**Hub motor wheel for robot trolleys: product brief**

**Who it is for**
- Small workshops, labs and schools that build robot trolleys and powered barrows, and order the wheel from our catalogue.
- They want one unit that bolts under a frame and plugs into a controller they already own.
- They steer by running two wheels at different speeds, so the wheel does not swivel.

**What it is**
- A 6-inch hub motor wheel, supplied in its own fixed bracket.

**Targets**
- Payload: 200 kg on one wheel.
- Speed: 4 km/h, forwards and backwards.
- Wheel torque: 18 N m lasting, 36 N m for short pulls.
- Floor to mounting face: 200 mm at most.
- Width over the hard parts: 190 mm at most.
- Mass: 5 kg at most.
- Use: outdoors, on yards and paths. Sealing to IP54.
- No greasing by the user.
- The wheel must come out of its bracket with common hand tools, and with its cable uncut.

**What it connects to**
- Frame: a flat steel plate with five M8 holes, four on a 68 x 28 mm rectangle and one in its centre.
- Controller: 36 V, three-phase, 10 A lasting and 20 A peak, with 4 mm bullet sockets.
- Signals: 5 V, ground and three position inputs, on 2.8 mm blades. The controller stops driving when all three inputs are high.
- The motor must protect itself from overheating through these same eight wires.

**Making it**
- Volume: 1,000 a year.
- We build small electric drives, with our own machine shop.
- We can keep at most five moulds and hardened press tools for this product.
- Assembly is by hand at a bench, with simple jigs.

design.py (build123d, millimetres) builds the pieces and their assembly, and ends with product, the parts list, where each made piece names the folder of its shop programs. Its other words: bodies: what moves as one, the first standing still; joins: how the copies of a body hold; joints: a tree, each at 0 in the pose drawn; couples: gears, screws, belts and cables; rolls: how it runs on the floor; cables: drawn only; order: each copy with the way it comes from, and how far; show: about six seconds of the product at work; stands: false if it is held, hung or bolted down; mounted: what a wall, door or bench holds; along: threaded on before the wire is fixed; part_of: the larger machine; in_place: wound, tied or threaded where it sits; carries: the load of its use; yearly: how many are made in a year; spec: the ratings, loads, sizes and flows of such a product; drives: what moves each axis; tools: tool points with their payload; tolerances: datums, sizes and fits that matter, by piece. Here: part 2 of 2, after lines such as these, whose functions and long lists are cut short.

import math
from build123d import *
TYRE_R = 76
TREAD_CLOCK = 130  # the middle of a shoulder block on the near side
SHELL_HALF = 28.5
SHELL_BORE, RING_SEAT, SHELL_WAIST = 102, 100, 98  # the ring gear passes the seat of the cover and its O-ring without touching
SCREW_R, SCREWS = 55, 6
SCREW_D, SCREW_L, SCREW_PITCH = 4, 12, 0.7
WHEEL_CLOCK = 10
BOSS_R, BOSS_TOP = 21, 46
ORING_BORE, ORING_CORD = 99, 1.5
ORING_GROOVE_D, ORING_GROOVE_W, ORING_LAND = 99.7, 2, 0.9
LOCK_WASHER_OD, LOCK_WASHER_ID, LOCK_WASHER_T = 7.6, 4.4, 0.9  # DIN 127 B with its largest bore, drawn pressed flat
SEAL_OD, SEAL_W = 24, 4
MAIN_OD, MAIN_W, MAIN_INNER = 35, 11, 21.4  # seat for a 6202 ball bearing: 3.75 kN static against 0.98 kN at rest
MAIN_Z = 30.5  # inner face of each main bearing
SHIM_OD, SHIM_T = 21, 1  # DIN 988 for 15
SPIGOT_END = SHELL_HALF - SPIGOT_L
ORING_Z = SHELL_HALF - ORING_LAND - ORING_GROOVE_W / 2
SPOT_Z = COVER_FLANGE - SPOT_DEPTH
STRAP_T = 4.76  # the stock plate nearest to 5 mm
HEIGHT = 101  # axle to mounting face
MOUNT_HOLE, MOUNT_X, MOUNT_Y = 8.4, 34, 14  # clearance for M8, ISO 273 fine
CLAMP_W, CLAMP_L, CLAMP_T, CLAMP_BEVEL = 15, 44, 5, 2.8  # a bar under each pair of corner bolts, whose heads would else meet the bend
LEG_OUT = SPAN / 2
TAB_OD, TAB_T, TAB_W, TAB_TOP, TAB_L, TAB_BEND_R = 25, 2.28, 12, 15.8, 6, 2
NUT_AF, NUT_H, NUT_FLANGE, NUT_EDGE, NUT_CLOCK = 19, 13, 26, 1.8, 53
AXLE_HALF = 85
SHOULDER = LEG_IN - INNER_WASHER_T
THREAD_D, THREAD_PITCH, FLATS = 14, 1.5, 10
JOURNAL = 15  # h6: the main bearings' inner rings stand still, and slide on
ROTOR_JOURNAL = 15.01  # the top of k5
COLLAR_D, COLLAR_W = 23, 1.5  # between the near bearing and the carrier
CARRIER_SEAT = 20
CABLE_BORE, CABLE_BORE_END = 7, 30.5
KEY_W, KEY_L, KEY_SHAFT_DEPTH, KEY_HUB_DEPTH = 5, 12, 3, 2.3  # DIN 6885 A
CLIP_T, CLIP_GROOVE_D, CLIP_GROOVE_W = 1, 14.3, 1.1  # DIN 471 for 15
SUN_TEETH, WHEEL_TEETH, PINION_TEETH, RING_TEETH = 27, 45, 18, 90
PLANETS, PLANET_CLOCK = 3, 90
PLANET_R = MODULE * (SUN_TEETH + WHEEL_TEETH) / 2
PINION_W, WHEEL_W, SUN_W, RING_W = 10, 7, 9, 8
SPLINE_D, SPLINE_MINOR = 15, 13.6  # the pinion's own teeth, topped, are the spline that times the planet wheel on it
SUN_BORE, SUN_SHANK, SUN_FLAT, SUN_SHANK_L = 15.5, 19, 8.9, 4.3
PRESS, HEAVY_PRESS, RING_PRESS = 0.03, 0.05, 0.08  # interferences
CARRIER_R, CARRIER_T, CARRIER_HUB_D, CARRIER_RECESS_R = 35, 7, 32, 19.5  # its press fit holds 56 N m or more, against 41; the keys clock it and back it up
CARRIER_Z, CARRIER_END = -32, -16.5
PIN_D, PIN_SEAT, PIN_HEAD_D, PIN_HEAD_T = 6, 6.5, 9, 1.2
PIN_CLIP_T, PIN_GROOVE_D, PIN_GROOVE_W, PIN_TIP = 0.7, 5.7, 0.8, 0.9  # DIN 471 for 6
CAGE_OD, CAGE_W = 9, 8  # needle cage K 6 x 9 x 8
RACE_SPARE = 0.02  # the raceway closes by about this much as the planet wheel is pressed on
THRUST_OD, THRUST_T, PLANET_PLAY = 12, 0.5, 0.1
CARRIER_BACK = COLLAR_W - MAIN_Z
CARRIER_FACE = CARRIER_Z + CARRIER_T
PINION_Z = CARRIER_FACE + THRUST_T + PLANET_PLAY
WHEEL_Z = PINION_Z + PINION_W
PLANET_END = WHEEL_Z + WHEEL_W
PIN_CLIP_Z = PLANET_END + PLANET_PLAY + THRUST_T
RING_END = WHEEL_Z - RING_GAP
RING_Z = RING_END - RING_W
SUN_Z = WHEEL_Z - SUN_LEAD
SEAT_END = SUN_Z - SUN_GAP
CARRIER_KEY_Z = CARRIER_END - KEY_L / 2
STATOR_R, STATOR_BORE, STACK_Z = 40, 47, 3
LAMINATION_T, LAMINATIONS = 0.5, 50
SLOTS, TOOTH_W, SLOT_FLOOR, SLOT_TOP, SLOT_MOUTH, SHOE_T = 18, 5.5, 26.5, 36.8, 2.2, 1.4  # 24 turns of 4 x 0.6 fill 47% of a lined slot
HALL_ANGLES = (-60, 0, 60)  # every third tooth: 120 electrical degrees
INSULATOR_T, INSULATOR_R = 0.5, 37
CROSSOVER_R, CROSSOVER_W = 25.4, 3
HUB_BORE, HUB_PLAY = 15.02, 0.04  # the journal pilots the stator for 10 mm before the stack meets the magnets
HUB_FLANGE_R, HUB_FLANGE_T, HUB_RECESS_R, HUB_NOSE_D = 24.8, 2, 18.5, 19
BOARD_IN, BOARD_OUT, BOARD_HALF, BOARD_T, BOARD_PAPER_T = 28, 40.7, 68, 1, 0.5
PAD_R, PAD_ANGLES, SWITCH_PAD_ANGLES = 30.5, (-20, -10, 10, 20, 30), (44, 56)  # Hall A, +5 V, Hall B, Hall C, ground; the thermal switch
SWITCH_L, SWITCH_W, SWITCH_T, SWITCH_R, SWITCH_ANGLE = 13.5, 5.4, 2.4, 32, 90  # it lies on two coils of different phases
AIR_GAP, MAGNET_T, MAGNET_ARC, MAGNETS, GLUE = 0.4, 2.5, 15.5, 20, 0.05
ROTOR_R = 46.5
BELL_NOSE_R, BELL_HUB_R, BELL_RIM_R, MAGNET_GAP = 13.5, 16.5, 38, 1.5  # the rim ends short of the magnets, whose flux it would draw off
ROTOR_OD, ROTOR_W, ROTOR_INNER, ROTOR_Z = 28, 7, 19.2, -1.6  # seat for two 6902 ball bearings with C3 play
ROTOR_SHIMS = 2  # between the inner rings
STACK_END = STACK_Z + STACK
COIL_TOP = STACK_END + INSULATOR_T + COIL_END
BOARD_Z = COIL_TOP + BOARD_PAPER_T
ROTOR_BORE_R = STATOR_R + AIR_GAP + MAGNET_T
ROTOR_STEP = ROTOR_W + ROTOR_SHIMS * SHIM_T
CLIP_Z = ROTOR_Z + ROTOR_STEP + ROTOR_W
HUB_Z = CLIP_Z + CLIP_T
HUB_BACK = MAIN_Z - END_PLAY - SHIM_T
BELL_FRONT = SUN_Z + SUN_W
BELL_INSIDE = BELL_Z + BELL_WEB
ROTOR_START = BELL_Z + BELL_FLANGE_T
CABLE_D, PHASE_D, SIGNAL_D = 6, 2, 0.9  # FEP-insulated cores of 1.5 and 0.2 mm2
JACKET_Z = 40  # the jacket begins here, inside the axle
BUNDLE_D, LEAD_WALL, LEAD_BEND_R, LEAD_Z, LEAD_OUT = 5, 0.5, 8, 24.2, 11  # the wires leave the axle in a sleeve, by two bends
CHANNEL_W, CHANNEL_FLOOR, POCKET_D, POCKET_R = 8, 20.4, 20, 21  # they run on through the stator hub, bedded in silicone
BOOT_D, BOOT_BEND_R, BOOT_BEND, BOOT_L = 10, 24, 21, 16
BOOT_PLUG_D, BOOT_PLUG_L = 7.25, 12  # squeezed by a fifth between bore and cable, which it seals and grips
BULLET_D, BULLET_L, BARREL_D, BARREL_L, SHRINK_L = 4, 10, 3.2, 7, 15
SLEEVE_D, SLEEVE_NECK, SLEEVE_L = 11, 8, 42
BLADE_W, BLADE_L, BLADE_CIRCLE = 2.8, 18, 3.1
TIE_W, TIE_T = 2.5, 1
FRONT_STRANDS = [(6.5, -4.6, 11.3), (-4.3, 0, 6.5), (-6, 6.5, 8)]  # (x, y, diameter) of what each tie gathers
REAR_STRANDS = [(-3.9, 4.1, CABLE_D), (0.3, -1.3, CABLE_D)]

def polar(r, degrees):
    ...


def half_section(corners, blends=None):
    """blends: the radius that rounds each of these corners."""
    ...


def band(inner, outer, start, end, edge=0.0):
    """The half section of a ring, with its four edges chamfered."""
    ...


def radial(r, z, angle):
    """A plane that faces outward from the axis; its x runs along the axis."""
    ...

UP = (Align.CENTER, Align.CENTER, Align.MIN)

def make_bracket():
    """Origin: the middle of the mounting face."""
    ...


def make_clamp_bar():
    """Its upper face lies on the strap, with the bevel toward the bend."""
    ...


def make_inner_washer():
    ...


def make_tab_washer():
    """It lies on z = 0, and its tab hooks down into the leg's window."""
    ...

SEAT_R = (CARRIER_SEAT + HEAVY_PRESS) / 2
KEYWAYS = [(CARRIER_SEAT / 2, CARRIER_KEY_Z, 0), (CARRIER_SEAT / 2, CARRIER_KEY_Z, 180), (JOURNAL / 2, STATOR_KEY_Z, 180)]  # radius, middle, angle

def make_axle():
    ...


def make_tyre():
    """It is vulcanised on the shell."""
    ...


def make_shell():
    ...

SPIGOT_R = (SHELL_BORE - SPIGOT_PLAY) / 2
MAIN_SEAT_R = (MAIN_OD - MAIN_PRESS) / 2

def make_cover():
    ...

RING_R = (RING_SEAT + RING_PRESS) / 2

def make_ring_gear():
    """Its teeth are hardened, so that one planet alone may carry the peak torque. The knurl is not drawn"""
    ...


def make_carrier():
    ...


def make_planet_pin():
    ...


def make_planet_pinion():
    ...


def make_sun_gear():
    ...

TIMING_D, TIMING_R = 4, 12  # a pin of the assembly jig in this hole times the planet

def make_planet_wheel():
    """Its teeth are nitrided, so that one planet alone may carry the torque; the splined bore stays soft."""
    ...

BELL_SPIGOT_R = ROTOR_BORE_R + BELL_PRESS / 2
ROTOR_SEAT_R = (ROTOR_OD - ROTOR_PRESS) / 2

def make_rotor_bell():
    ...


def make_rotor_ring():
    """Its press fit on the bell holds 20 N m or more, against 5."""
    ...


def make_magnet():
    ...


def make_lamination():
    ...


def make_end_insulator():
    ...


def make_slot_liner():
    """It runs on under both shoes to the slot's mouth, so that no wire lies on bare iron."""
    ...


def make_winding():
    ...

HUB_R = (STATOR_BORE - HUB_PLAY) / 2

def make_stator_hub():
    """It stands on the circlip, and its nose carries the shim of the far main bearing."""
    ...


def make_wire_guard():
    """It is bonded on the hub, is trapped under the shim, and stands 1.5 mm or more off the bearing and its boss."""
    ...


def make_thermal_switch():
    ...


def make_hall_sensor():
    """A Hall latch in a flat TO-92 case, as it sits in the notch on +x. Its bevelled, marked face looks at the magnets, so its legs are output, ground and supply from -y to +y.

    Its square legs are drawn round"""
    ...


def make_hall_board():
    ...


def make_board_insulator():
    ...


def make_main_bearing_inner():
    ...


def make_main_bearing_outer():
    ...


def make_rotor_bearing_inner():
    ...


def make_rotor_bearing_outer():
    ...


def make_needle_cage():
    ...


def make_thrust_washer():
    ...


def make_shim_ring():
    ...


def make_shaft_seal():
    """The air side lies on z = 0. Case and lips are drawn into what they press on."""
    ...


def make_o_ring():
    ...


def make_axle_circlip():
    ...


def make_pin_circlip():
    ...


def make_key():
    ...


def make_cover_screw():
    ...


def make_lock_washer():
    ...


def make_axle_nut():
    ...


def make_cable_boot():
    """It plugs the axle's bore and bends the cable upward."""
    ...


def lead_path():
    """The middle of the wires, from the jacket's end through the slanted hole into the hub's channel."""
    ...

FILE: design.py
def make_lead_sleeve():
    """It lines the axle's slanted hole. Sealant fills out its end in the bore."""
    inner = BUNDLE_D / 2
    with BuildPart() as sleeve:
        with BuildSketch(Plane.XY.offset(JACKET_Z)):
            Circle(inner + LEAD_WALL)
            Circle(inner, mode=Mode.SUBTRACT)
        sweep(path=lead_path())
        revolve(band(inner + LEAD_WALL / 2, CABLE_BORE / 2 - 0.02, JACKET_Z - 4, JACKET_Z), Axis.Z)
    return sleeve.part


def make_wire_bed():
    """It fills the hub's pocket. The wires lie in it; their channels are not drawn"""
    with BuildPart() as bed:
        with BuildSketch(Plane.XY.offset(CHANNEL_FLOOR)):
            with Locations((POCKET_R, 0)):
                Circle(POCKET_D / 2 - GLUE)
            Circle(HUB_R - GLUE, mode=Mode.INTERSECT)
        extrude(amount=STACK_END - CHANNEL_FLOOR)
    return bed.part


def make_bullet_terminal():
    r, tip = BULLET_D / 2, BARREL_L + BULLET_L
    with BuildPart() as bullet:
        revolve(half_section([(PHASE_D / 2, 0), (BARREL_D / 2, 0), (BARREL_D / 2, BARREL_L), (r, BARREL_L + 0.5), (r, tip - 4.5), (r - 0.4, tip - 4), (r, tip - 3.5), (r, tip - 1.5), (r - 1, tip),
                              (0, tip), (0, BARREL_L - 1), (PHASE_D / 2, BARREL_L - 1)]), Axis.Z)
    return bullet.part


def make_terminal_sleeve():
    wall, wire, barrel = 0.5, PHASE_D / 2 + 0.05, BARREL_D / 2
    inside = [(wire, BARREL_L - SHRINK_L), (wire, -1.5), (barrel, -0.2), (barrel, BARREL_L)]
    with BuildPart() as sleeve:
        revolve(half_section([*inside, *[(r + wall, z) for r, z in reversed(inside)]]), Axis.Z)
    return sleeve.part


def make_signal_sleeve():
    outside = [(SLEEVE_NECK / 2, 0), (SLEEVE_NECK / 2, 5), (SLEEVE_D / 2, 11), (SLEEVE_D / 2, SLEEVE_L)]
    with BuildPart() as sleeve:
        revolve(half_section([*outside, *[(r - 0.6, z) for r, z in reversed(outside)]]), Axis.Z)
    return sleeve.part


def make_signal_pin():
    with BuildPart() as pin:
        Cylinder(1, BLADE_L / 2, align=UP)
        with Locations((0, 0, BLADE_L / 2 - 1)):
            Box(0.6, BLADE_W, BLADE_L / 2 + 1, align=UP)
        chamfer(pin.edges().filter_by(Axis.X).group_by(Axis.Z)[-1], 0.7)
        Cylinder(SIGNAL_D / 2, 3, align=UP, mode=Mode.SUBTRACT)
    return pin.part


def cable_tie(strands):
    """Drawn tight round strands that run along z, with its tail cut off."""
    with BuildSketch() as bundle:
        for x, y, d in strands:
            with Locations((x, y)):
                Circle(d / 2)
        make_hull()
    x, y, d = max(strands, key=lambda strand: strand[1] + strand[2] / 2)
    with BuildPart() as tie:
        extrude(offset(bundle.sketch, TIE_T, mode=Mode.PRIVATE) - bundle.sketch, TIE_W / 2, both=True)
        with BuildSketch():
            with Locations((x, y + d / 2 + 0.2)):
                RectangleRounded(5, 3.6, 0.8, align=(Align.CENTER, Align.MIN))
        extrude(amount=2.3, both=True)
    return tie.part


def make_front_tie():
    return cable_tie(FRONT_STRANDS)


def make_rear_tie():
    return cable_tie(REAR_STRANDS)


# ---- Places
AXIS = Location(Plane((0, 0, TYRE_R), (0, 1, 0), (1, 0, 0)))  # the axle: station 0, with x toward the back
NEAR, FAR = Rot(180, 0, 0), Rot(0, 0, 0)
SIDES = (NEAR, FAR)
WHEEL = AXIS * Rot(0, 0, WHEEL_CLOCK)
ROTOR = AXIS * Rot(0, 0, PLANET_CLOCK)
PLANET_PLACES = [ROTOR * Rot(0, 0, k * 360 / PLANETS) * Pos(PLANET_R, 0, 0) for k in range(PLANETS)]
SCREW_PLACES = [WHEEL * side * Rot(0, 0, k * 360 / SCREWS) * Pos(SCREW_R, 0, SPOT_Z) for side in SIDES for k in range(SCREWS)]
LEG_FACES = [AXIS * side * Pos(0, 0, LEG_OUT) for side in (Rot(0, 180, 0), FAR)]
SWITCH_PLACE = AXIS * Rot(0, 0, SWITCH_ANGLE) * Pos(SWITCH_R, 0, COIL_TOP)
SHIM_STATIONS = [*(ROTOR_Z + ROTOR_W + k * SHIM_T for k in range(ROTOR_SHIMS)), HUB_BACK]
KEY_PLACES = [AXIS * radial(r - KEY_SHAFT_DEPTH, z, angle).location for r, z, angle in KEYWAYS]


def aimed(origin, way, across=None):
    return Location(Plane(origin, z_dir=way) if across is None else Plane(origin, Vector(way).cross(Vector(across)), way))


BULLET_PLACES = [aimed((127, -27, 114), (2, -1, 2)), aimed((123, -13, 114), (6, 2, 13)), aimed((113, -20, 115), (7, 1, 21))]  # U green, V blue, W yellow
SLEEVE_PLACE = aimed((102, -13, 85), (14, 7, 40))
BLADE_PLACES = [SLEEVE_PLACE * Rot(0, 0, 72 * k) * Pos(BLADE_CIRCLE, 0, SLEEVE_L - BLADE_L / 2 + 1) for k in range(5)]
TIE_PLACES = [aimed((102, -7, 78), (7, -4, 5), (2, 2, -1)), aimed((142, 19, 54), (9, -1, 4), (-2, -2, 1))]

if __name__ == "__main__":
    bracket, clamp_bar = make_bracket(), make_clamp_bar()
    inner_washer, tab_washer, axle_nut, axle, key = make_inner_washer(), make_tab_washer(), make_axle_nut(), make_axle(), make_key()
    tyre, shell, cover, ring_gear = make_tyre(), make_shell(), make_cover(), make_ring_gear()
    cover_screw, lock_washer, shaft_seal, o_ring = make_cover_screw(), make_lock_washer(), make_shaft_seal(), make_o_ring()
    main_inner, main_outer, rotor_inner, rotor_outer = make_main_bearing_inner(), make_main_bearing_outer(), make_rotor_bearing_inner(), make_rotor_bearing_outer()
    carrier, planet_pin, planet_pinion, planet_wheel, sun_gear = make_carrier(), make_planet_pin(), make_planet_pinion(), make_planet_wheel(), make_sun_gear()
    needle_cage, thrust_washer, pin_circlip, axle_circlip, shim_ring = make_needle_cage(), make_thrust_washer(), make_pin_circlip(), make_axle_circlip(), make_shim_ring()
    rotor_bell, rotor_ring, magnet = make_rotor_bell(), make_rotor_ring(), make_magnet()
    stator_hub, lamination, end_insulator, slot_liner, winding = make_stator_hub(), make_lamination(), make_end_insulator(), make_slot_liner(), make_winding()
    hall_sensor, hall_board, board_insulator = make_hall_sensor(), make_hall_board(), make_board_insulator()
    cable_boot, bullet, terminal_sleeve, signal_sleeve, signal_pin = make_cable_boot(), make_bullet_terminal(), make_terminal_sleeve(), make_signal_sleeve(), make_signal_pin()
    assembly = Compound(children=[
        Pos(0, 0, TYRE_R + HEIGHT) * bracket,  # Bracket-1
        *[Pos(0, 0, TYRE_R + HEIGHT - STRAP_T - CLAMP_T) * Rot(0, 0, turn) * Pos(MOUNT_X, 0, 0) * clamp_bar for turn in (0, 180)],  # Clamp bar
        AXIS * axle,  # Axle-1
        *[AXIS * side * Pos(0, 0, SHOULDER) * inner_washer for side in SIDES],  # Inner washer
        *[place * tab_washer for place in LEG_FACES],  # Tab washer
        *[place * Pos(0, 0, TAB_T) * Rot(0, 0, -NUT_CLOCK) * axle_nut for place in LEG_FACES],  # Axle nut
        *[place * key for place in KEY_PLACES],  # Key
        AXIS * Pos(0, 0, CLIP_Z) * axle_circlip,  # Axle circlip-1
        *[AXIS * Pos(0, 0, z) * shim_ring for z in SHIM_STATIONS],  # Shim ring
        AXIS * Rot(0, 0, TREAD_CLOCK) * tyre,  # Tyre-1
        WHEEL * shell,  # Shell-1
        ROTOR * ring_gear,  # Ring gear-1
        *[WHEEL * side * cover for side in SIDES],  # Cover
        *[WHEEL * side * Pos(0, 0, ORING_Z) * o_ring for side in SIDES],  # O-ring
        *[WHEEL * side * Pos(0, 0, BOSS_TOP) * NEAR * shaft_seal for side in SIDES],  # Shaft seal
        *[AXIS * side * Pos(0, 0, MAIN_Z) * main_inner for side in SIDES],  # Main bearing inner
        *[AXIS * side * Pos(0, 0, MAIN_Z) * main_outer for side in SIDES],  # Main bearing outer
        *[place * lock_washer for place in SCREW_PLACES],  # Lock washer
        *[place * Pos(0, 0, LOCK_WASHER_T) * cover_screw for place in SCREW_PLACES],  # Cover screw
        AXIS * carrier,  # Carrier-1
        *[place * planet_pin for place in PLANET_PLACES],  # Planet pin
        *[place * planet_pinion for place in PLANET_PLACES],  # Planet pinion
        *[place * planet_wheel for place in PLANET_PLACES],  # Planet wheel
        *[place * Pos(0, 0, z) * needle_cage for z in (PINION_Z + 0.3, PLANET_END - 0.3 - CAGE_W) for place in PLANET_PLACES],  # Needle cage
        *[place * Pos(0, 0, z) * thrust_washer for z in (CARRIER_FACE, PIN_CLIP_Z - THRUST_T) for place in PLANET_PLACES],  # Thrust washer
        *[place * Pos(0, 0, PIN_CLIP_Z) * pin_circlip for place in PLANET_PLACES],  # Pin circlip
        ROTOR * sun_gear,  # Sun gear-1
        ROTOR * rotor_bell,  # Rotor bell-1
        ROTOR * rotor_ring,  # Rotor ring-1
        *[ROTOR * Rot(0, 0, k * 360 / MAGNETS) * Pos(0, 0, STACK_Z) * magnet for k in range(MAGNETS)],  # Magnet
        *[AXIS * Pos(0, 0, ROTOR_Z + k * ROTOR_STEP) * rotor_inner for k in range(2)],  # Rotor bearing inner
        *[AXIS * Pos(0, 0, ROTOR_Z + k * ROTOR_STEP) * rotor_outer for k in range(2)],  # Rotor bearing outer
        AXIS * stator_hub,  # Stator hub-1
        *[AXIS * Pos(0, 0, STACK_Z + k * LAMINATION_T) * lamination for k in range(LAMINATIONS)],  # Stator lamination
        *[AXIS * Pos(0, 0, z) * end_insulator for z in (STACK_Z - INSULATOR_T, STACK_END)],  # End insulator
        *[AXIS * Rot(0, 0, (k + 0.5) * 360 / SLOTS) * Pos(0, 0, STACK_Z - INSULATOR_T) * slot_liner for k in range(SLOTS)],  # Slot liner
        AXIS * winding,  # Stator winding-1
        *[AXIS * Rot(0, 0, a) * hall_sensor for a in HALL_ANGLES],  # Hall sensor
        AXIS * Pos(0, 0, COIL_TOP) * board_insulator,  # Board insulator-1
        AXIS * Pos(0, 0, BOARD_Z) * hall_board,  # Hall board-1
        SWITCH_PLACE * make_thermal_switch(),  # Thermal switch-1
        AXIS * make_wire_guard(),  # Wire guard-1
        AXIS * make_lead_sleeve(),  # Lead sleeve-1
        AXIS * make_wire_bed(),  # Wire bed-1
        AXIS * Pos(0, 0, AXLE_HALF) * cable_boot,  # Cable boot-1
        *[place * bullet for place in BULLET_PLACES],  # Phase terminal
        *[place * terminal_sleeve for place in BULLET_PLACES],  # Terminal sleeve
        SLEEVE_PLACE * signal_sleeve,  # Signal sleeve-1
        *[place * signal_pin for place in BLADE_PLACES],  # Signal terminal
        TIE_PLACES[0] * make_front_tie(),  # Front cable tie-1
        TIE_PLACES[1] * make_rear_tie(),  # Rear cable tie-1
    ])


def copies(name, count, first=1):
    return [f"{name}-{k}" for k in range(first, first + count)]


def station(r, z, angle=0.0, across=0.0):
    """A point in the product's frame, from its radius, station and angle about the axle."""
    return tuple((AXIS * Rot(0, 0, angle) * Pos(r, across, z)).position)


def along(place, z):
    return tuple((place * Pos(0, 0, z)).position)


def headings(points):
    """The direction at each point of a smooth line through them."""
    p = [Vector(point) for point in points]
    legs = [(b - a).normalized() for a, b in zip(p, p[1:])]
    spans = [(b - a).length for a, b in zip(p, p[1:])]
    return [legs[0], *[(a * lb + b * la).normalized() for a, b, la, lb in zip(legs, legs[1:], spans, spans[1:])], legs[-1]]


def cable(d, colour, points):
    return {"d": d, "finish": f"{colour} plastic", "through": [["frame", [round(v, 2) for v in point], [round(v, 3) for v in way]] for point, way in zip(points, headings(points))]}


def in_bundle(points, normal, outward, across):
    """The points of one wire of a bundle that bends about the normal."""
    normal = Vector(normal).normalized()
    return [Vector(point) + way.cross(normal).normalized() * outward + normal * across for point, way in zip(points, headings(points))]


JACKET_END = (102, 6, 52)
BOOT_TIP = [(AXLE_HALF + polar(BOOT_BEND_R, BOOT_BEND)[1] + polar(s, BOOT_BEND)[0], 0, TYRE_R + BOOT_BEND_R - polar(BOOT_BEND_R, BOOT_BEND)[0] + polar(s, BOOT_BEND)[1]) for s in (0, BOOT_L)]
JACKET = [station(0, JACKET_Z), station(0, AXLE_HALF - 5), station(0, AXLE_HALF), *BOOT_TIP, (132, -8, 94), (159, 0, 94), (166, 18, 76), (147, 24, 57), (127, 25, 50), (101, 17, 53), (95, 1, 63),
          (102, -9, 74), (120, -15, 83), (146, -8, 82), (152, 9, 68), (141, 18, 54), (122, 17, 47), JACKET_END]
LEAD = lead_path()
INNER_BUNDLE = ([tuple((AXIS * Pos(LEAD @ (k / 10))).position) for k in range(11)], (0, 0, -1))
OUTER_BUNDLE = ([JACKET_END, (95, -5, 59), (98, -14, 72)], (-5, 7, 5))
PHASES = [("green", polar(1.17, 120), -10), ("blue", polar(1.17, 0), -2), ("yellow", polar(1.17, -120), 10)]  # colour, place in the bundle, angle under the guard
SIGNALS = [("green", polar(2.03, 73), -20), ("red", polar(2.03, 47), -16), ("blue", polar(2.03, 180), 4), ("yellow", polar(2.03, -47), 16), ("black", polar(2.03, -73), 20)]
PHASE_WAY = [(15.5, 24.6), (19.6, 26.4), (22.4, 29.1), (CROSSOVER_R, 30.5)]  # radius, station
SIGNAL_WAY = [(15.5, 23.4), (19.6, 26.4), (22.6, 29.6), (25.6, 32.8)]
PAD_Z = BOARD_Z + BOARD_T + SIGNAL_D / 2
PHASE_TAILS = [[(107, -21, 85), (116, -23, 101)], [(107, -18, 85), (116, -16, 98)], [(103, -20, 86), (108, -21, 99)]]
ALONG, AGAINST, X0 = [1, 0, 0], [-1, 0, 0], [0, 0, TYRE_R]


def put(names, way, travel):
    return {"put": [names] if isinstance(names, str) else names, "from": list(way), "travel": travel}


def outward(place):
    return [round(v, 4) for v in place.z_axis.direction]


def made(folder, material, finish):
    return {"folder": folder, "material": material, "finish": finish}


def seat(d, z, size, **more):
    """The limits of a round face; size is a grade on the diameter as drawn."""
    return {"at": [0, d / 2, z], "size": size, **more}


def shoulder(r, z, place=0.03):
    """The limits of a plane face, from the piece's first datum."""
    return {"at": [0, r, z], "place": place}


def drawing(face, register, *features):
    """The datums are a face, by (radius, station), and a round seat, which is a feature too."""
    return {"general": "ISO 2768-mK", "datums": [[0, *face], register["at"]], "features": [register, *features]}


def bought(name, material, finish, grams, **more):
    return {"bought": name, "material": material, "finish": finish, "grams": grams, **more}


product = {
    "name": "6-inch geared hub motor drive wheel with U-bracket",
    "yearly": 1000,
    "part_of": "robot trolley",
    "stands": False,
    "mounted": ["Bracket-1"],
    "pieces": {
        "Bracket": made("bracket", "structural steel S355", "zinc steel"),  # the cold-forming grade S355MC, which bends at one thickness
        "Axle": made("axle", "alloy steel 42CrMo4", "blackened steel"),
        "Tab washer": made("tab_washer", "mild steel S235", "zinc steel"),
        "Clamp bar": made("clamp_bar", "mild steel S235", "zinc steel"),
        "Tyre": made("tyre", "rubber NR", "black rubber"),
        "Shell": made("shell", "aluminium 6061-T6", "aluminium"),
        "Cover": made("cover", "aluminium A380", "aluminium"),
        "Ring gear": made("ring_gear", "alloy steel 42CrMo4", "steel"),
        "Carrier": made("carrier", "alloy steel 42CrMo4", "steel"),
        "Planet pin": made("planet_pin", "bearing steel 100Cr6", "steel"),
        "Planet pinion": made("planet_pinion", "case-hardening steel 16MnCr5", "steel"),
        "Planet wheel": made("planet_wheel", "nitriding steel 31CrMoV9", "steel"),
        "Sun gear": made("sun_gear", "case-hardening steel 16MnCr5", "steel"),
        "Rotor bell": made("rotor_bell", "mild steel S235", "steel"),
        "Rotor ring": made("rotor_ring", "mild steel S235", "steel"),
        "Stator hub": made("stator_hub", "aluminium 6061-T6", "aluminium"),
        "Wire guard": made("wire_guard", "PA6-GF30", "black plastic"),
        "Stator lamination": made("lamination", "electrical steel M400-50A", "steel"),
        "End insulator": made("end_insulator", "aramid paper", "#c9c08a paper"),
        "Board insulator": made("board_insulator", "aramid paper", "white paper"),
        "Hall board": made("hall_board", "FR4", "green"),
        # The wire is bought; the maker winds, joins and varnishes it on the stator
        "Stator winding": bought("enamelled copper wire 4 x 0.6, class F, 18 coils of 12 turns in star, 36 V 10 A", "copper", "copper", 180),
        "Slot liner": bought("slot liner, DMD insulating paper 0.25", "paper", "white paper", 0.19, flexible=True),
        "Magnet": bought("arc magnet N38SH 11 x 25 x 2.5", "neodymium", "nickel", 5.2),  # north and south face the stator in turn
        "Hall sensor": bought("Hall latch SS41F 5 V, flat TO-92", "epoxy", "black plastic", 0.1),
        "Thermal switch": bought("bimetal thermal switch TB02, normally closed, opens at 125 C, resets at 90 C, with two leads", "PBT", "white plastic", 0.5),
        # All four bearings are sealed (2RS) and have C3 play; the names give their sizes only
        "Main bearing inner": {"bought": "BEARING 6202"},
        "Main bearing outer": {"bought": "BEARING 6202"},
        "Rotor bearing inner": {"bought": "BEARING 6902"},
        "Rotor bearing outer": {"bought": "BEARING 6902"},
        "Needle cage": bought("needle roller cage K 6 x 9 x 8", "bearing steel 100Cr6", "bright steel", 0.9),
        "Thrust washer": bought("shim ring 6 x 12 x 0.5, steel, DIN 988", "steel strip, cold rolled", "steel", 0.33),
        "Shim ring": bought("shim ring 15 x 21 x 1, steel, DIN 988", "steel strip, cold rolled", "steel", 1.33),
        "Shaft seal": bought("rotary shaft seal 15 x 24 x 4, type AS, nbr", "rubber", "black rubber", 2.8),
        "O-ring": {"bought": f"ORING {ORING_BORE}x{ORING_CORD}"},
        "Axle circlip": bought("shaft circlip DIN 471 15 x 1, groove 14.3 x 1.1", "spring steel", "blackened spring steel", 0.72, flexible=True),
        "Pin circlip": bought("shaft circlip DIN 471 6 x 0.7, groove 5.7 x 0.8", "spring steel", "blackened spring steel", 0.14, flexible=True),
        "Key": bought("parallel key DIN6885 A 5 x 5 x 12, steel C45, cold drawn", "steel C45", "bright steel", 2.1),
        "Cover screw": {"bought": f"ISO4762 M{SCREW_D}x{SCREW_L}", "finish": "stainless steel"},
        "Lock washer": bought("spring lock washer M4, DIN 127 B, 4.1 x 7.6 x 0.9", "zinc steel", "zinc steel", 0.19),
        # Tightened to 40 N m with thread lock: 350 to 470 MPa on a shoulder that yields at 750. Friction, flats and tabs carry the axle's torque.
        "Axle nut": bought("hub axle flange nut M14 x 1.5, 19 across flats, class 8, zinc plated", "steel, class 8", "zinc steel", 21,
                           threads=[{"male": False, "d": THREAD_D, "pitch": THREAD_PITCH, "from": [0, 0, 0], "to": [0, 0, NUT_H]}]),
        "Inner washer": bought("hub axle washer 22 x 3 for a 14 mm axle with 10 mm flats, hardened", "steel C45", "zinc steel", 5.9),
        "Lead sleeve": bought("glass-braid silicone sleeve 5 x 0.5, class H, a bush for the wires", "silicone", "white rubber", 0.3, flexible=True),
        "Wire bed": bought("neutral-cure silicone sealant, class H", "silicone", "white rubber", 1.2),
        "Cable boot": bought("cable boot for a 6 mm cable", "rubber", "dark grey rubber", 1.7),
        "Phase terminal": bought("bullet terminal 4 mm, crimp, 20 A", "brass", "tin", 0.7),
        "Terminal sleeve": bought("heat-shrink sleeve 4.8 x 15", "polyolefin", "black plastic", 0.1, flexible=True),
        "Signal sleeve": bought("heat-shrink sleeve 12 x 42", "polyolefin", "black plastic", 0.9, flexible=True),
        "Signal terminal": bought("blade terminal 2.8 mm, crimp", "brass", "tin", 0.2),
        "Front cable tie": bought("cable tie 2.5 x 100, nylon, 80 N", "pa66", "natural white nylon", 0.3, flexible=True),
        "Rear cable tie": bought("cable tie 2.5 x 100, nylon, 80 N", "pa66", "natural white nylon", 0.2, flexible=True),
    },
    "bodies": {
        "frame": ["Bracket-1", "Axle-1"],
        "wheel": ["Tyre-1", "Shell-1", "Ring gear-1", *copies("Cover", 2), *copies("O-ring", 2), *copies("Shaft seal", 2), *copies("Main bearing outer", 2),
                  *copies("Lock washer", 2 * SCREWS), *copies("Cover screw", 2 * SCREWS)],
        "rotor": ["Rotor bell-1", "Rotor ring-1", "Sun gear-1", *copies("Magnet", MAGNETS), *copies("Rotor bearing outer", 2)],
        **{f"planet {k}": [f"Planet pinion-{k}", f"Planet wheel-{k}"] for k in range(1, PLANETS + 1)},
    },
    "joins": [
        ["Tyre-1", "Shell-1", "overmould"], ["Ring gear-1", "Shell-1", "press"],
        # The outer rings of all four bearings are also bonded with retaining compound
        *[[f"{name}-{k}", f"Cover-{k}", "press"] for name in ("Main bearing outer", "Shaft seal") for k in (1, 2)],
        *[[pin, "Carrier-1", "press"] for pin in copies("Planet pin", PLANETS)],
        *[[f"Planet wheel-{k}", f"Planet pinion-{k}", "press"] for k in range(1, PLANETS + 1)],
        *[[name, "Rotor bell-1", "press"] for name in ["Sun gear-1", "Rotor ring-1", *copies("Rotor bearing outer", 2)]],
        *[[name, "Axle-1", "press"] for name in ["Carrier-1", *copies("Rotor bearing inner", 2)]],
        *[[magnet, "Rotor ring-1", "glue"] for magnet in copies("Magnet", MAGNETS)],
        # Varnish bonds every lamination to the hub, and the sensors into their notches; only the joins that first hold each piece are listed
        ["Stator hub-1", "Axle-1", "glue"], ["Stator lamination-1", "Stator hub-1", "glue"],
        *[[f"Stator lamination-{k}", f"Stator lamination-{k + 1}", "glue"] for k in range(1, LAMINATIONS)],
        ["End insulator-1", "Stator lamination-1", "glue"], ["End insulator-2", f"Stator lamination-{LAMINATIONS}", "glue"],
        *[[name, "Stator winding-1", "glue"] for name in ["End insulator-2", "Board insulator-1", "Thermal switch-1", *copies("Slot liner", SLOTS)]],
        ["Hall board-1", "Board insulator-1", "glue"], *[[sensor, "Hall board-1", "solder"] for sensor in copies("Hall sensor", 3)],
        ["Lead sleeve-1", "Axle-1", "glue"], ["Wire bed-1", "Stator hub-1", "glue"], ["Wire guard-1", "Stator hub-1", "glue"],
        ["Cable boot-1", "Axle-1", "press"], ["Front cable tie-1", "Cable boot-1", "tie"],
        *[[bar, "Bracket-1", "glue"] for bar in copies("Clamp bar", 2)],
        # These sleeves are shrunk on. Terminals, signal sleeve and rear tie hang on the wires, which no join can name
        *[[f"Terminal sleeve-{k}", f"Phase terminal-{k}", "press"] for k in (1, 2, 3)],
    ],
    "joints": [
        {"name": "wheel", "type": "hinge", "on": "frame", "moves": "wheel", "at": X0, "axis": ALONG},
        {"name": "rotor", "type": "hinge", "on": "frame", "moves": "rotor", "at": station(0, ROTOR_Z + ROTOR_W), "axis": ALONG},
        *[{"name": f"planet {k}", "type": "hinge", "on": "frame", "moves": f"planet {k}", "at": along(place, WHEEL_Z), "axis": ALONG} for k, place in enumerate(PLANET_PLACES, 1)],
    ],
    "couples": [
        *[{"follows": f"planet {k}", "drive": "wheel", "ratio": RING_TEETH / PINION_TEETH, "between": [f"Planet pinion-{k}", "Ring gear-1"]} for k in range(1, PLANETS + 1)],
        # The rotor drives, through all three planets; the couples run back from the wheel, and name one of the sun's three meshes
        {"follows": "rotor", "drive": "planet 1", "ratio": -WHEEL_TEETH / SUN_TEETH, "between": ["Sun gear-1", "Planet wheel-1"]},
    ],
    # 0.25 N m an ampere, less 0.11 of drag, x 8.33 x 0.96, less 0.2 for the seals, gives 18 N m at 9.6 A and 36 N m at 18.6 A; 840 degrees a second are 4 km/h.
    # At 18 N m and 4 km/h it draws 313 W of the rail's 360 and loses 49: copper 22 (0.24 ohm hot), iron 12, gears 11, seals and bearings 4.
    # In air of 25 C the winding then settles near 110 C (class F: 155) and the shell near 72 C.
    "drives": [{"joint": "wheel", "by": ["Stator winding-1", "Rotor ring-1"], "rated": 18, "peak": 36, "speed": 840, "brake": False}],
    "tools": [{"on": "Bracket-1", "at": [0, MOUNT_Y, TYRE_R + HEIGHT], "payload_kg": 200}],
    "rolls": {"along": [0, 1, 0], "wheels": [["wheel", "Tyre-1"]], "driven_by": "wheel"},
    "carries": [{"on": ["Tyre-1"], "newtons": 1960, "way": [0, 0, 1]}],
    # Motor rail: 36 V from the vehicle's controller, 10 A lasting and 20 A peak, through three bullet terminals and 1.5 mm2 wires (U green, V blue, W yellow) to the winding.
    # Sensor rail: 5 V, 30 mA from the same controller, red and black 0.2 mm2 wires to the Hall board; Hall A, B and C return on green, blue and yellow to its inputs.
    # The thermal switch lies in that rail's ground. When it opens, all three Hall lines go high, which is no valid state, and the controller stops driving.
    # The wheel has no brake. Fuse, current limit and the stop button, which cuts the motor rail, are the vehicle's.
    # The eight cores run unbroken through the jacket, and are drawn only where it is stripped
    "cables": [
        cable(CABLE_D, "black", JACKET),
        *[cable(PHASE_D, colour, [*in_bundle(*INNER_BUNDLE, *lay), *(station(r, z, angle) for r, z in PHASE_WAY)]) for colour, lay, angle in PHASES],
        *[cable(SIGNAL_D, colour, [*in_bundle(*INNER_BUNDLE, *lay), *(station(r, z, angle) for r, z in SIGNAL_WAY), station(BOARD_IN, PAD_Z + 0.1, (angle + pad) / 2),
                                   station(PAD_R, PAD_Z, pad)]) for (colour, lay, angle), pad in zip(SIGNALS, PAD_ANGLES)],
        *[cable(SIGNAL_D, "white", [station(SWITCH_R + side, COIL_TOP + SWITCH_T / 2, SWITCH_ANGLE, -SWITCH_L / 2), station(SWITCH_R + side, PAD_Z + 0.1, BOARD_HALF),
                                    station(SWITCH_R + side, PAD_Z + 0.1, pad + 6), station(PAD_R, PAD_Z, pad)]) for side, pad in zip((1, -1), SWITCH_PAD_ANGLES)],
        *[cable(PHASE_D, colour, [*in_bundle(*OUTER_BUNDLE, -lay[1], -lay[0]), *tail, along(place, BARREL_L - SHRINK_L - 1), along(place, 0)])
          for (colour, lay, _), tail, place in zip(PHASES, PHASE_TAILS, BULLET_PLACES)],
        *[cable(SIGNAL_D, colour, [*in_bundle(*OUTER_BUNDLE, -lay[1], -lay[0]), along(SLEEVE_PLACE * Rot(0, 0, 72 * k) * Pos(BLADE_CIRCLE - 0.3, 0, 0), 0), along(place, -15), along(place, 0)])
          for k, ((colour, lay, _), place) in enumerate(zip(SIGNALS, BLADE_PLACES))],
    ],
    "order": [
        {"group": "stator", "steps": [
            {"put": ["Stator hub-1"]}, put("End insulator-1", ALONG, 30),
            *[put(name, ALONG, 30) for name in copies("Stator lamination", LAMINATIONS)],
            put("End insulator-2", ALONG, 10), put(copies("Slot liner", SLOTS), ALONG, 35),
            {"put": ["Stator winding-1"], "in_place": "wound"},
            put(copies("Hall sensor", 3), ALONG, 15), put("Board insulator-1", ALONG, 10), put("Hall board-1", ALONG, 10), put("Thermal switch-1", ALONG, 10)]},
        # A comb spaces the magnets and sets their depth. A mandrel centres the shims while the second bearing is pressed in by both its rings.
        {"group": "rotor", "steps": [
            {"put": ["Rotor bell-1"]}, put("Sun gear-1", AGAINST, 10), put("Rotor ring-1", ALONG, 25), put(copies("Magnet", MAGNETS), ALONG, 30),
            put(["Rotor bearing inner-1", "Rotor bearing outer-1"], ALONG, 35), *[put(name, ALONG, 25) for name in copies("Shim ring", ROTOR_SHIMS)],
            put(["Rotor bearing inner-2", "Rotor bearing outer-2"], ALONG, 25)]},
        *[{"group": f"planet {k}", "steps": [{"put": [f"Planet pinion-{k}"]}, put(f"Planet wheel-{k}", ALONG, 10)]} for k in range(1, PLANETS + 1)],
        {"group": "carrier", "steps": [
            {"put": ["Carrier-1"]}, put(copies("Planet pin", PLANETS), AGAINST, 30), put(copies("Thrust washer", PLANETS), ALONG, 25),
            put(copies("Needle cage", PLANETS), ALONG, 25), put(copies("Needle cage", PLANETS, PLANETS + 1), ALONG, 15),
            *[put(f"@planet {k}", ALONG, 25) for k in range(1, PLANETS + 1)],
            put(copies("Thrust washer", PLANETS, PLANETS + 1), ALONG, 5), put(copies("Pin circlip", PLANETS), ALONG, 5)]},
        {"group": "shell", "steps": [{"put": ["Shell-1"]}, {"put": ["Tyre-1"], "in_place": "poured"}, put("Ring gear-1", AGAINST, 20)]},
        *[{"group": f"cover {k}", "steps": [
            {"put": [f"Cover-{k}"]}, put([f"Main bearing inner-{k}", f"Main bearing outer-{k}"], inward, 20), put(f"Shaft seal-{k}", out, 10), put(f"O-ring-{k}", inward, 8)]}
          for k, inward, out in ((1, ALONG, AGAINST), (2, AGAINST, ALONG))],
        {"group": "bracket", "steps": [{"put": ["Bracket-1"]}, put(copies("Clamp bar", 2), [0, 0, -1], 20)]},
        {"put": ["Axle-1"]},
        *[put(f"Key-{k}", outward(KEY_PLACES[k - 1]), 10) for k in (1, 2)],
        # The jig's pins time the planets until the sun is in mesh. A sleeve on the inner rings pushes the rotor on, just past the circlip's groove.
        put("@carrier", ALONG, 120), put("@rotor", ALONG, 105), put("Axle circlip-1", ALONG, 75),
        {"put": ["Key-3"], "path": [[0, -3.5, 0], [75, 0, 0]]},

        # The cable is threaded in with the sleeve, joined and tested before the wires are bedded.
        put("@stator", ALONG, 90), {"put": ["Lead sleeve-1"], "in_place": "threaded"}, {"put": ["Wire bed-1"], "in_place": "poured"}, put("Wire guard-1", ALONG, 60),
        # The teeth and needle cages are greased for life before the shell goes on
        put("@shell", AGAINST, 120), put("@cover 1", AGAINST, 65), put(f"Shim ring-{ROTOR_SHIMS + 1}", ALONG, 60), put("@cover 2", ALONG, 65),
        *[put(copies(name, SCREWS, first), way, 15) for first, way in ((1, AGAINST), (SCREWS + 1, ALONG)) for name in ("Lock washer", "Cover screw")],
        put("Inner washer-1", AGAINST, 40), put("Inner washer-2", ALONG, 40), put("@bracket", [0, 0, 1], 100),
        *[put(f"{name}-{k}", way, 35) for k, way in ((1, AGAINST), (2, ALONG)) for name in ("Tab washer", "Axle nut")],
        put("Cable boot-1", ALONG, BOOT_PLUG_L + 5),
        *[put(f"{name}-{k}", outward(place), 25) for k, place in enumerate(BULLET_PLACES, 1) for name in ("Terminal sleeve", "Phase terminal")],
        put("Signal sleeve-1", outward(SLEEVE_PLACE), 55), put(copies("Signal terminal", 5), outward(SLEEVE_PLACE), 20),
        {"put": ["Front cable tie-1", "Rear cable tie-1"], "in_place": "tied"},
    ],
    # Five lengths of +-0.03 set the wheel's end play (shell, both covers, axle, stator hub), and three a planet's (pin, carrier, pinion).
    "tolerances": {
        "Axle": drawing((MAIN_INNER / 2 - 1, -MAIN_Z), seat(JOURNAL, -MAIN_Z - MAIN_W / 2, "h6", ra=0.4), seat(JOURNAL, MAIN_Z + MAIN_W / 2, "h6", position=0.02, ra=0.4),
                        seat(ROTOR_JOURNAL, ROTOR_Z + ROTOR_W, "h5", position=0.01), seat(2 * SEAT_R, CARRIER_KEY_Z, "js6", position=0.01),
                        shoulder(COLLAR_D / 2 - 0.8, CARRIER_BACK), shoulder(SEAT_R - 1.5, SEAT_END, 0.05), shoulder((CLIP_GROOVE_D + JOURNAL) / 4, CLIP_Z)),
        "Cover": drawing((SCREW_R, SHELL_HALF), seat(2 * SPIGOT_R, SPIGOT_END + 1, "js7"), seat(2 * MAIN_SEAT_R, MAIN_Z + MAIN_W / 2, "JS7", position=0.03, ra=0.8),
                         seat(SEAL_OD, BOSS_TOP - SEAL_W / 2, "H8"), seat(ORING_GROOVE_D, ORING_Z, "js9"), shoulder(MAIN_SEAT_R - 1, MAIN_Z + MAIN_W)),
        "Shell": drawing((SCREW_R, -SHELL_HALF), seat(SHELL_BORE, -ORING_Z, "H7", ra=1.6), seat(SHELL_BORE, ORING_Z, "H7", position=0.03, ra=1.6),
                         seat(RING_SEAT, RING_Z + RING_W / 2, "H7", position=0.03), shoulder(SCREW_R, SHELL_HALF), shoulder((RING_SEAT + SHELL_WAIST) / 4, RING_END, 0.05)),
        "Ring gear": drawing((RING_R - 5, RING_END), seat(2 * RING_R, RING_END - 2, "js6"), shoulder(RING_R - 5, RING_Z, 0.1)),
        "Carrier": drawing((CARRIER_R - 1, CARRIER_FACE), seat(CARRIER_SEAT, CARRIER_KEY_Z, "H7"), shoulder(CARRIER_R - 1, CARRIER_Z), shoulder(COLLAR_D / 2, CARRIER_BACK),
                           *[{"at": [*polar(PLANET_R, PLANET_CLOCK + k * 360 / PLANETS), CARRIER_Z + CARRIER_T / 2], "d": PIN_SEAT, "size": "H7", "position": 0.03} for k in range(PLANETS)]),
        "Planet pin": drawing((PIN_HEAD_D / 2 - 0.6, CARRIER_Z), seat(PIN_SEAT + PRESS, CARRIER_Z + CARRIER_T / 2, "js5"), seat(PIN_D, WHEEL_Z, "h5", position=0.01, ra=0.2),
                              shoulder((PIN_GROOVE_D + PIN_D) / 4, PIN_CLIP_Z + PIN_GROOVE_W)),
        "Planet pinion": drawing((THRUST_OD / 2, PINION_Z), seat(CAGE_OD + RACE_SPARE, WHEEL_Z, "H6", ra=0.2), shoulder(THRUST_OD / 2, PLANET_END),
                                 {"at": [(SPLINE_D + PRESS) / 2, 0, WHEEL_Z + WHEEL_W / 2], "size": "js6", "position": 0.01}),
        "Planet wheel": drawing((TIMING_R, WHEEL_Z), {"at": [SPLINE_D / 2, 0, WHEEL_Z + WHEEL_W / 2], "size": "H7"}, shoulder(TIMING_R, PLANET_END, 0.05)),
        "Sun gear": drawing((SUN_SHANK / 2 + 0.2, BELL_FRONT), seat(SUN_SHANK + HEAVY_PRESS, BELL_FRONT + SUN_SHANK_L / 2, "js6"), shoulder(SUN_SHANK / 2, SUN_Z, 0.05)),
        "Rotor bell": drawing((ROTOR_SEAT_R - 1, ROTOR_Z), seat(2 * ROTOR_SEAT_R, ROTOR_Z + ROTOR_W, "JS6", ra=0.8), seat(SUN_SHANK, BELL_FRONT + SUN_SHANK_L / 2, "H7", position=0.03),
                              seat(2 * BELL_SPIGOT_R, BELL_INSIDE + 1, "js6", position=0.03), shoulder(BELL_NOSE_R - 1, BELL_FRONT, 0.05)),
        "Rotor ring": drawing((ROTOR_R - 1.5, ROTOR_START), seat(2 * ROTOR_BORE_R, STACK_Z, "H7")),
        "Stator hub": drawing((HUB_RECESS_R - 5, HUB_Z), seat(HUB_BORE, HUB_Z + 3, "H7"), seat(2 * HUB_R, HUB_Z, "js7", position=0.03), shoulder((HUB_BORE + HUB_NOSE_D) / 4, HUB_BACK)),
    },
    "show": [{"move": {"wheel": 360}, "seconds": 2}, {"move": {"wheel": 1080}, "seconds": 1.5, "steady": True}, {"move": {"wheel": 0}, "seconds": 3}],
    "spec": {"grams": 4200, "size": [None, 2 * TYRE_R, TYRE_R + HEIGHT], "volts": 36, "watts": 360, "ip": 54, "use": "vehicle, outdoor", "rpm": 1170,
             "loads": [{"joint": "wheel", "newton_metres": 36}, {"on": "Tyre-1", "newtons": 2020, "way": [0, 0.235, 0.972], "at": [0, 0, 0]}]},
}
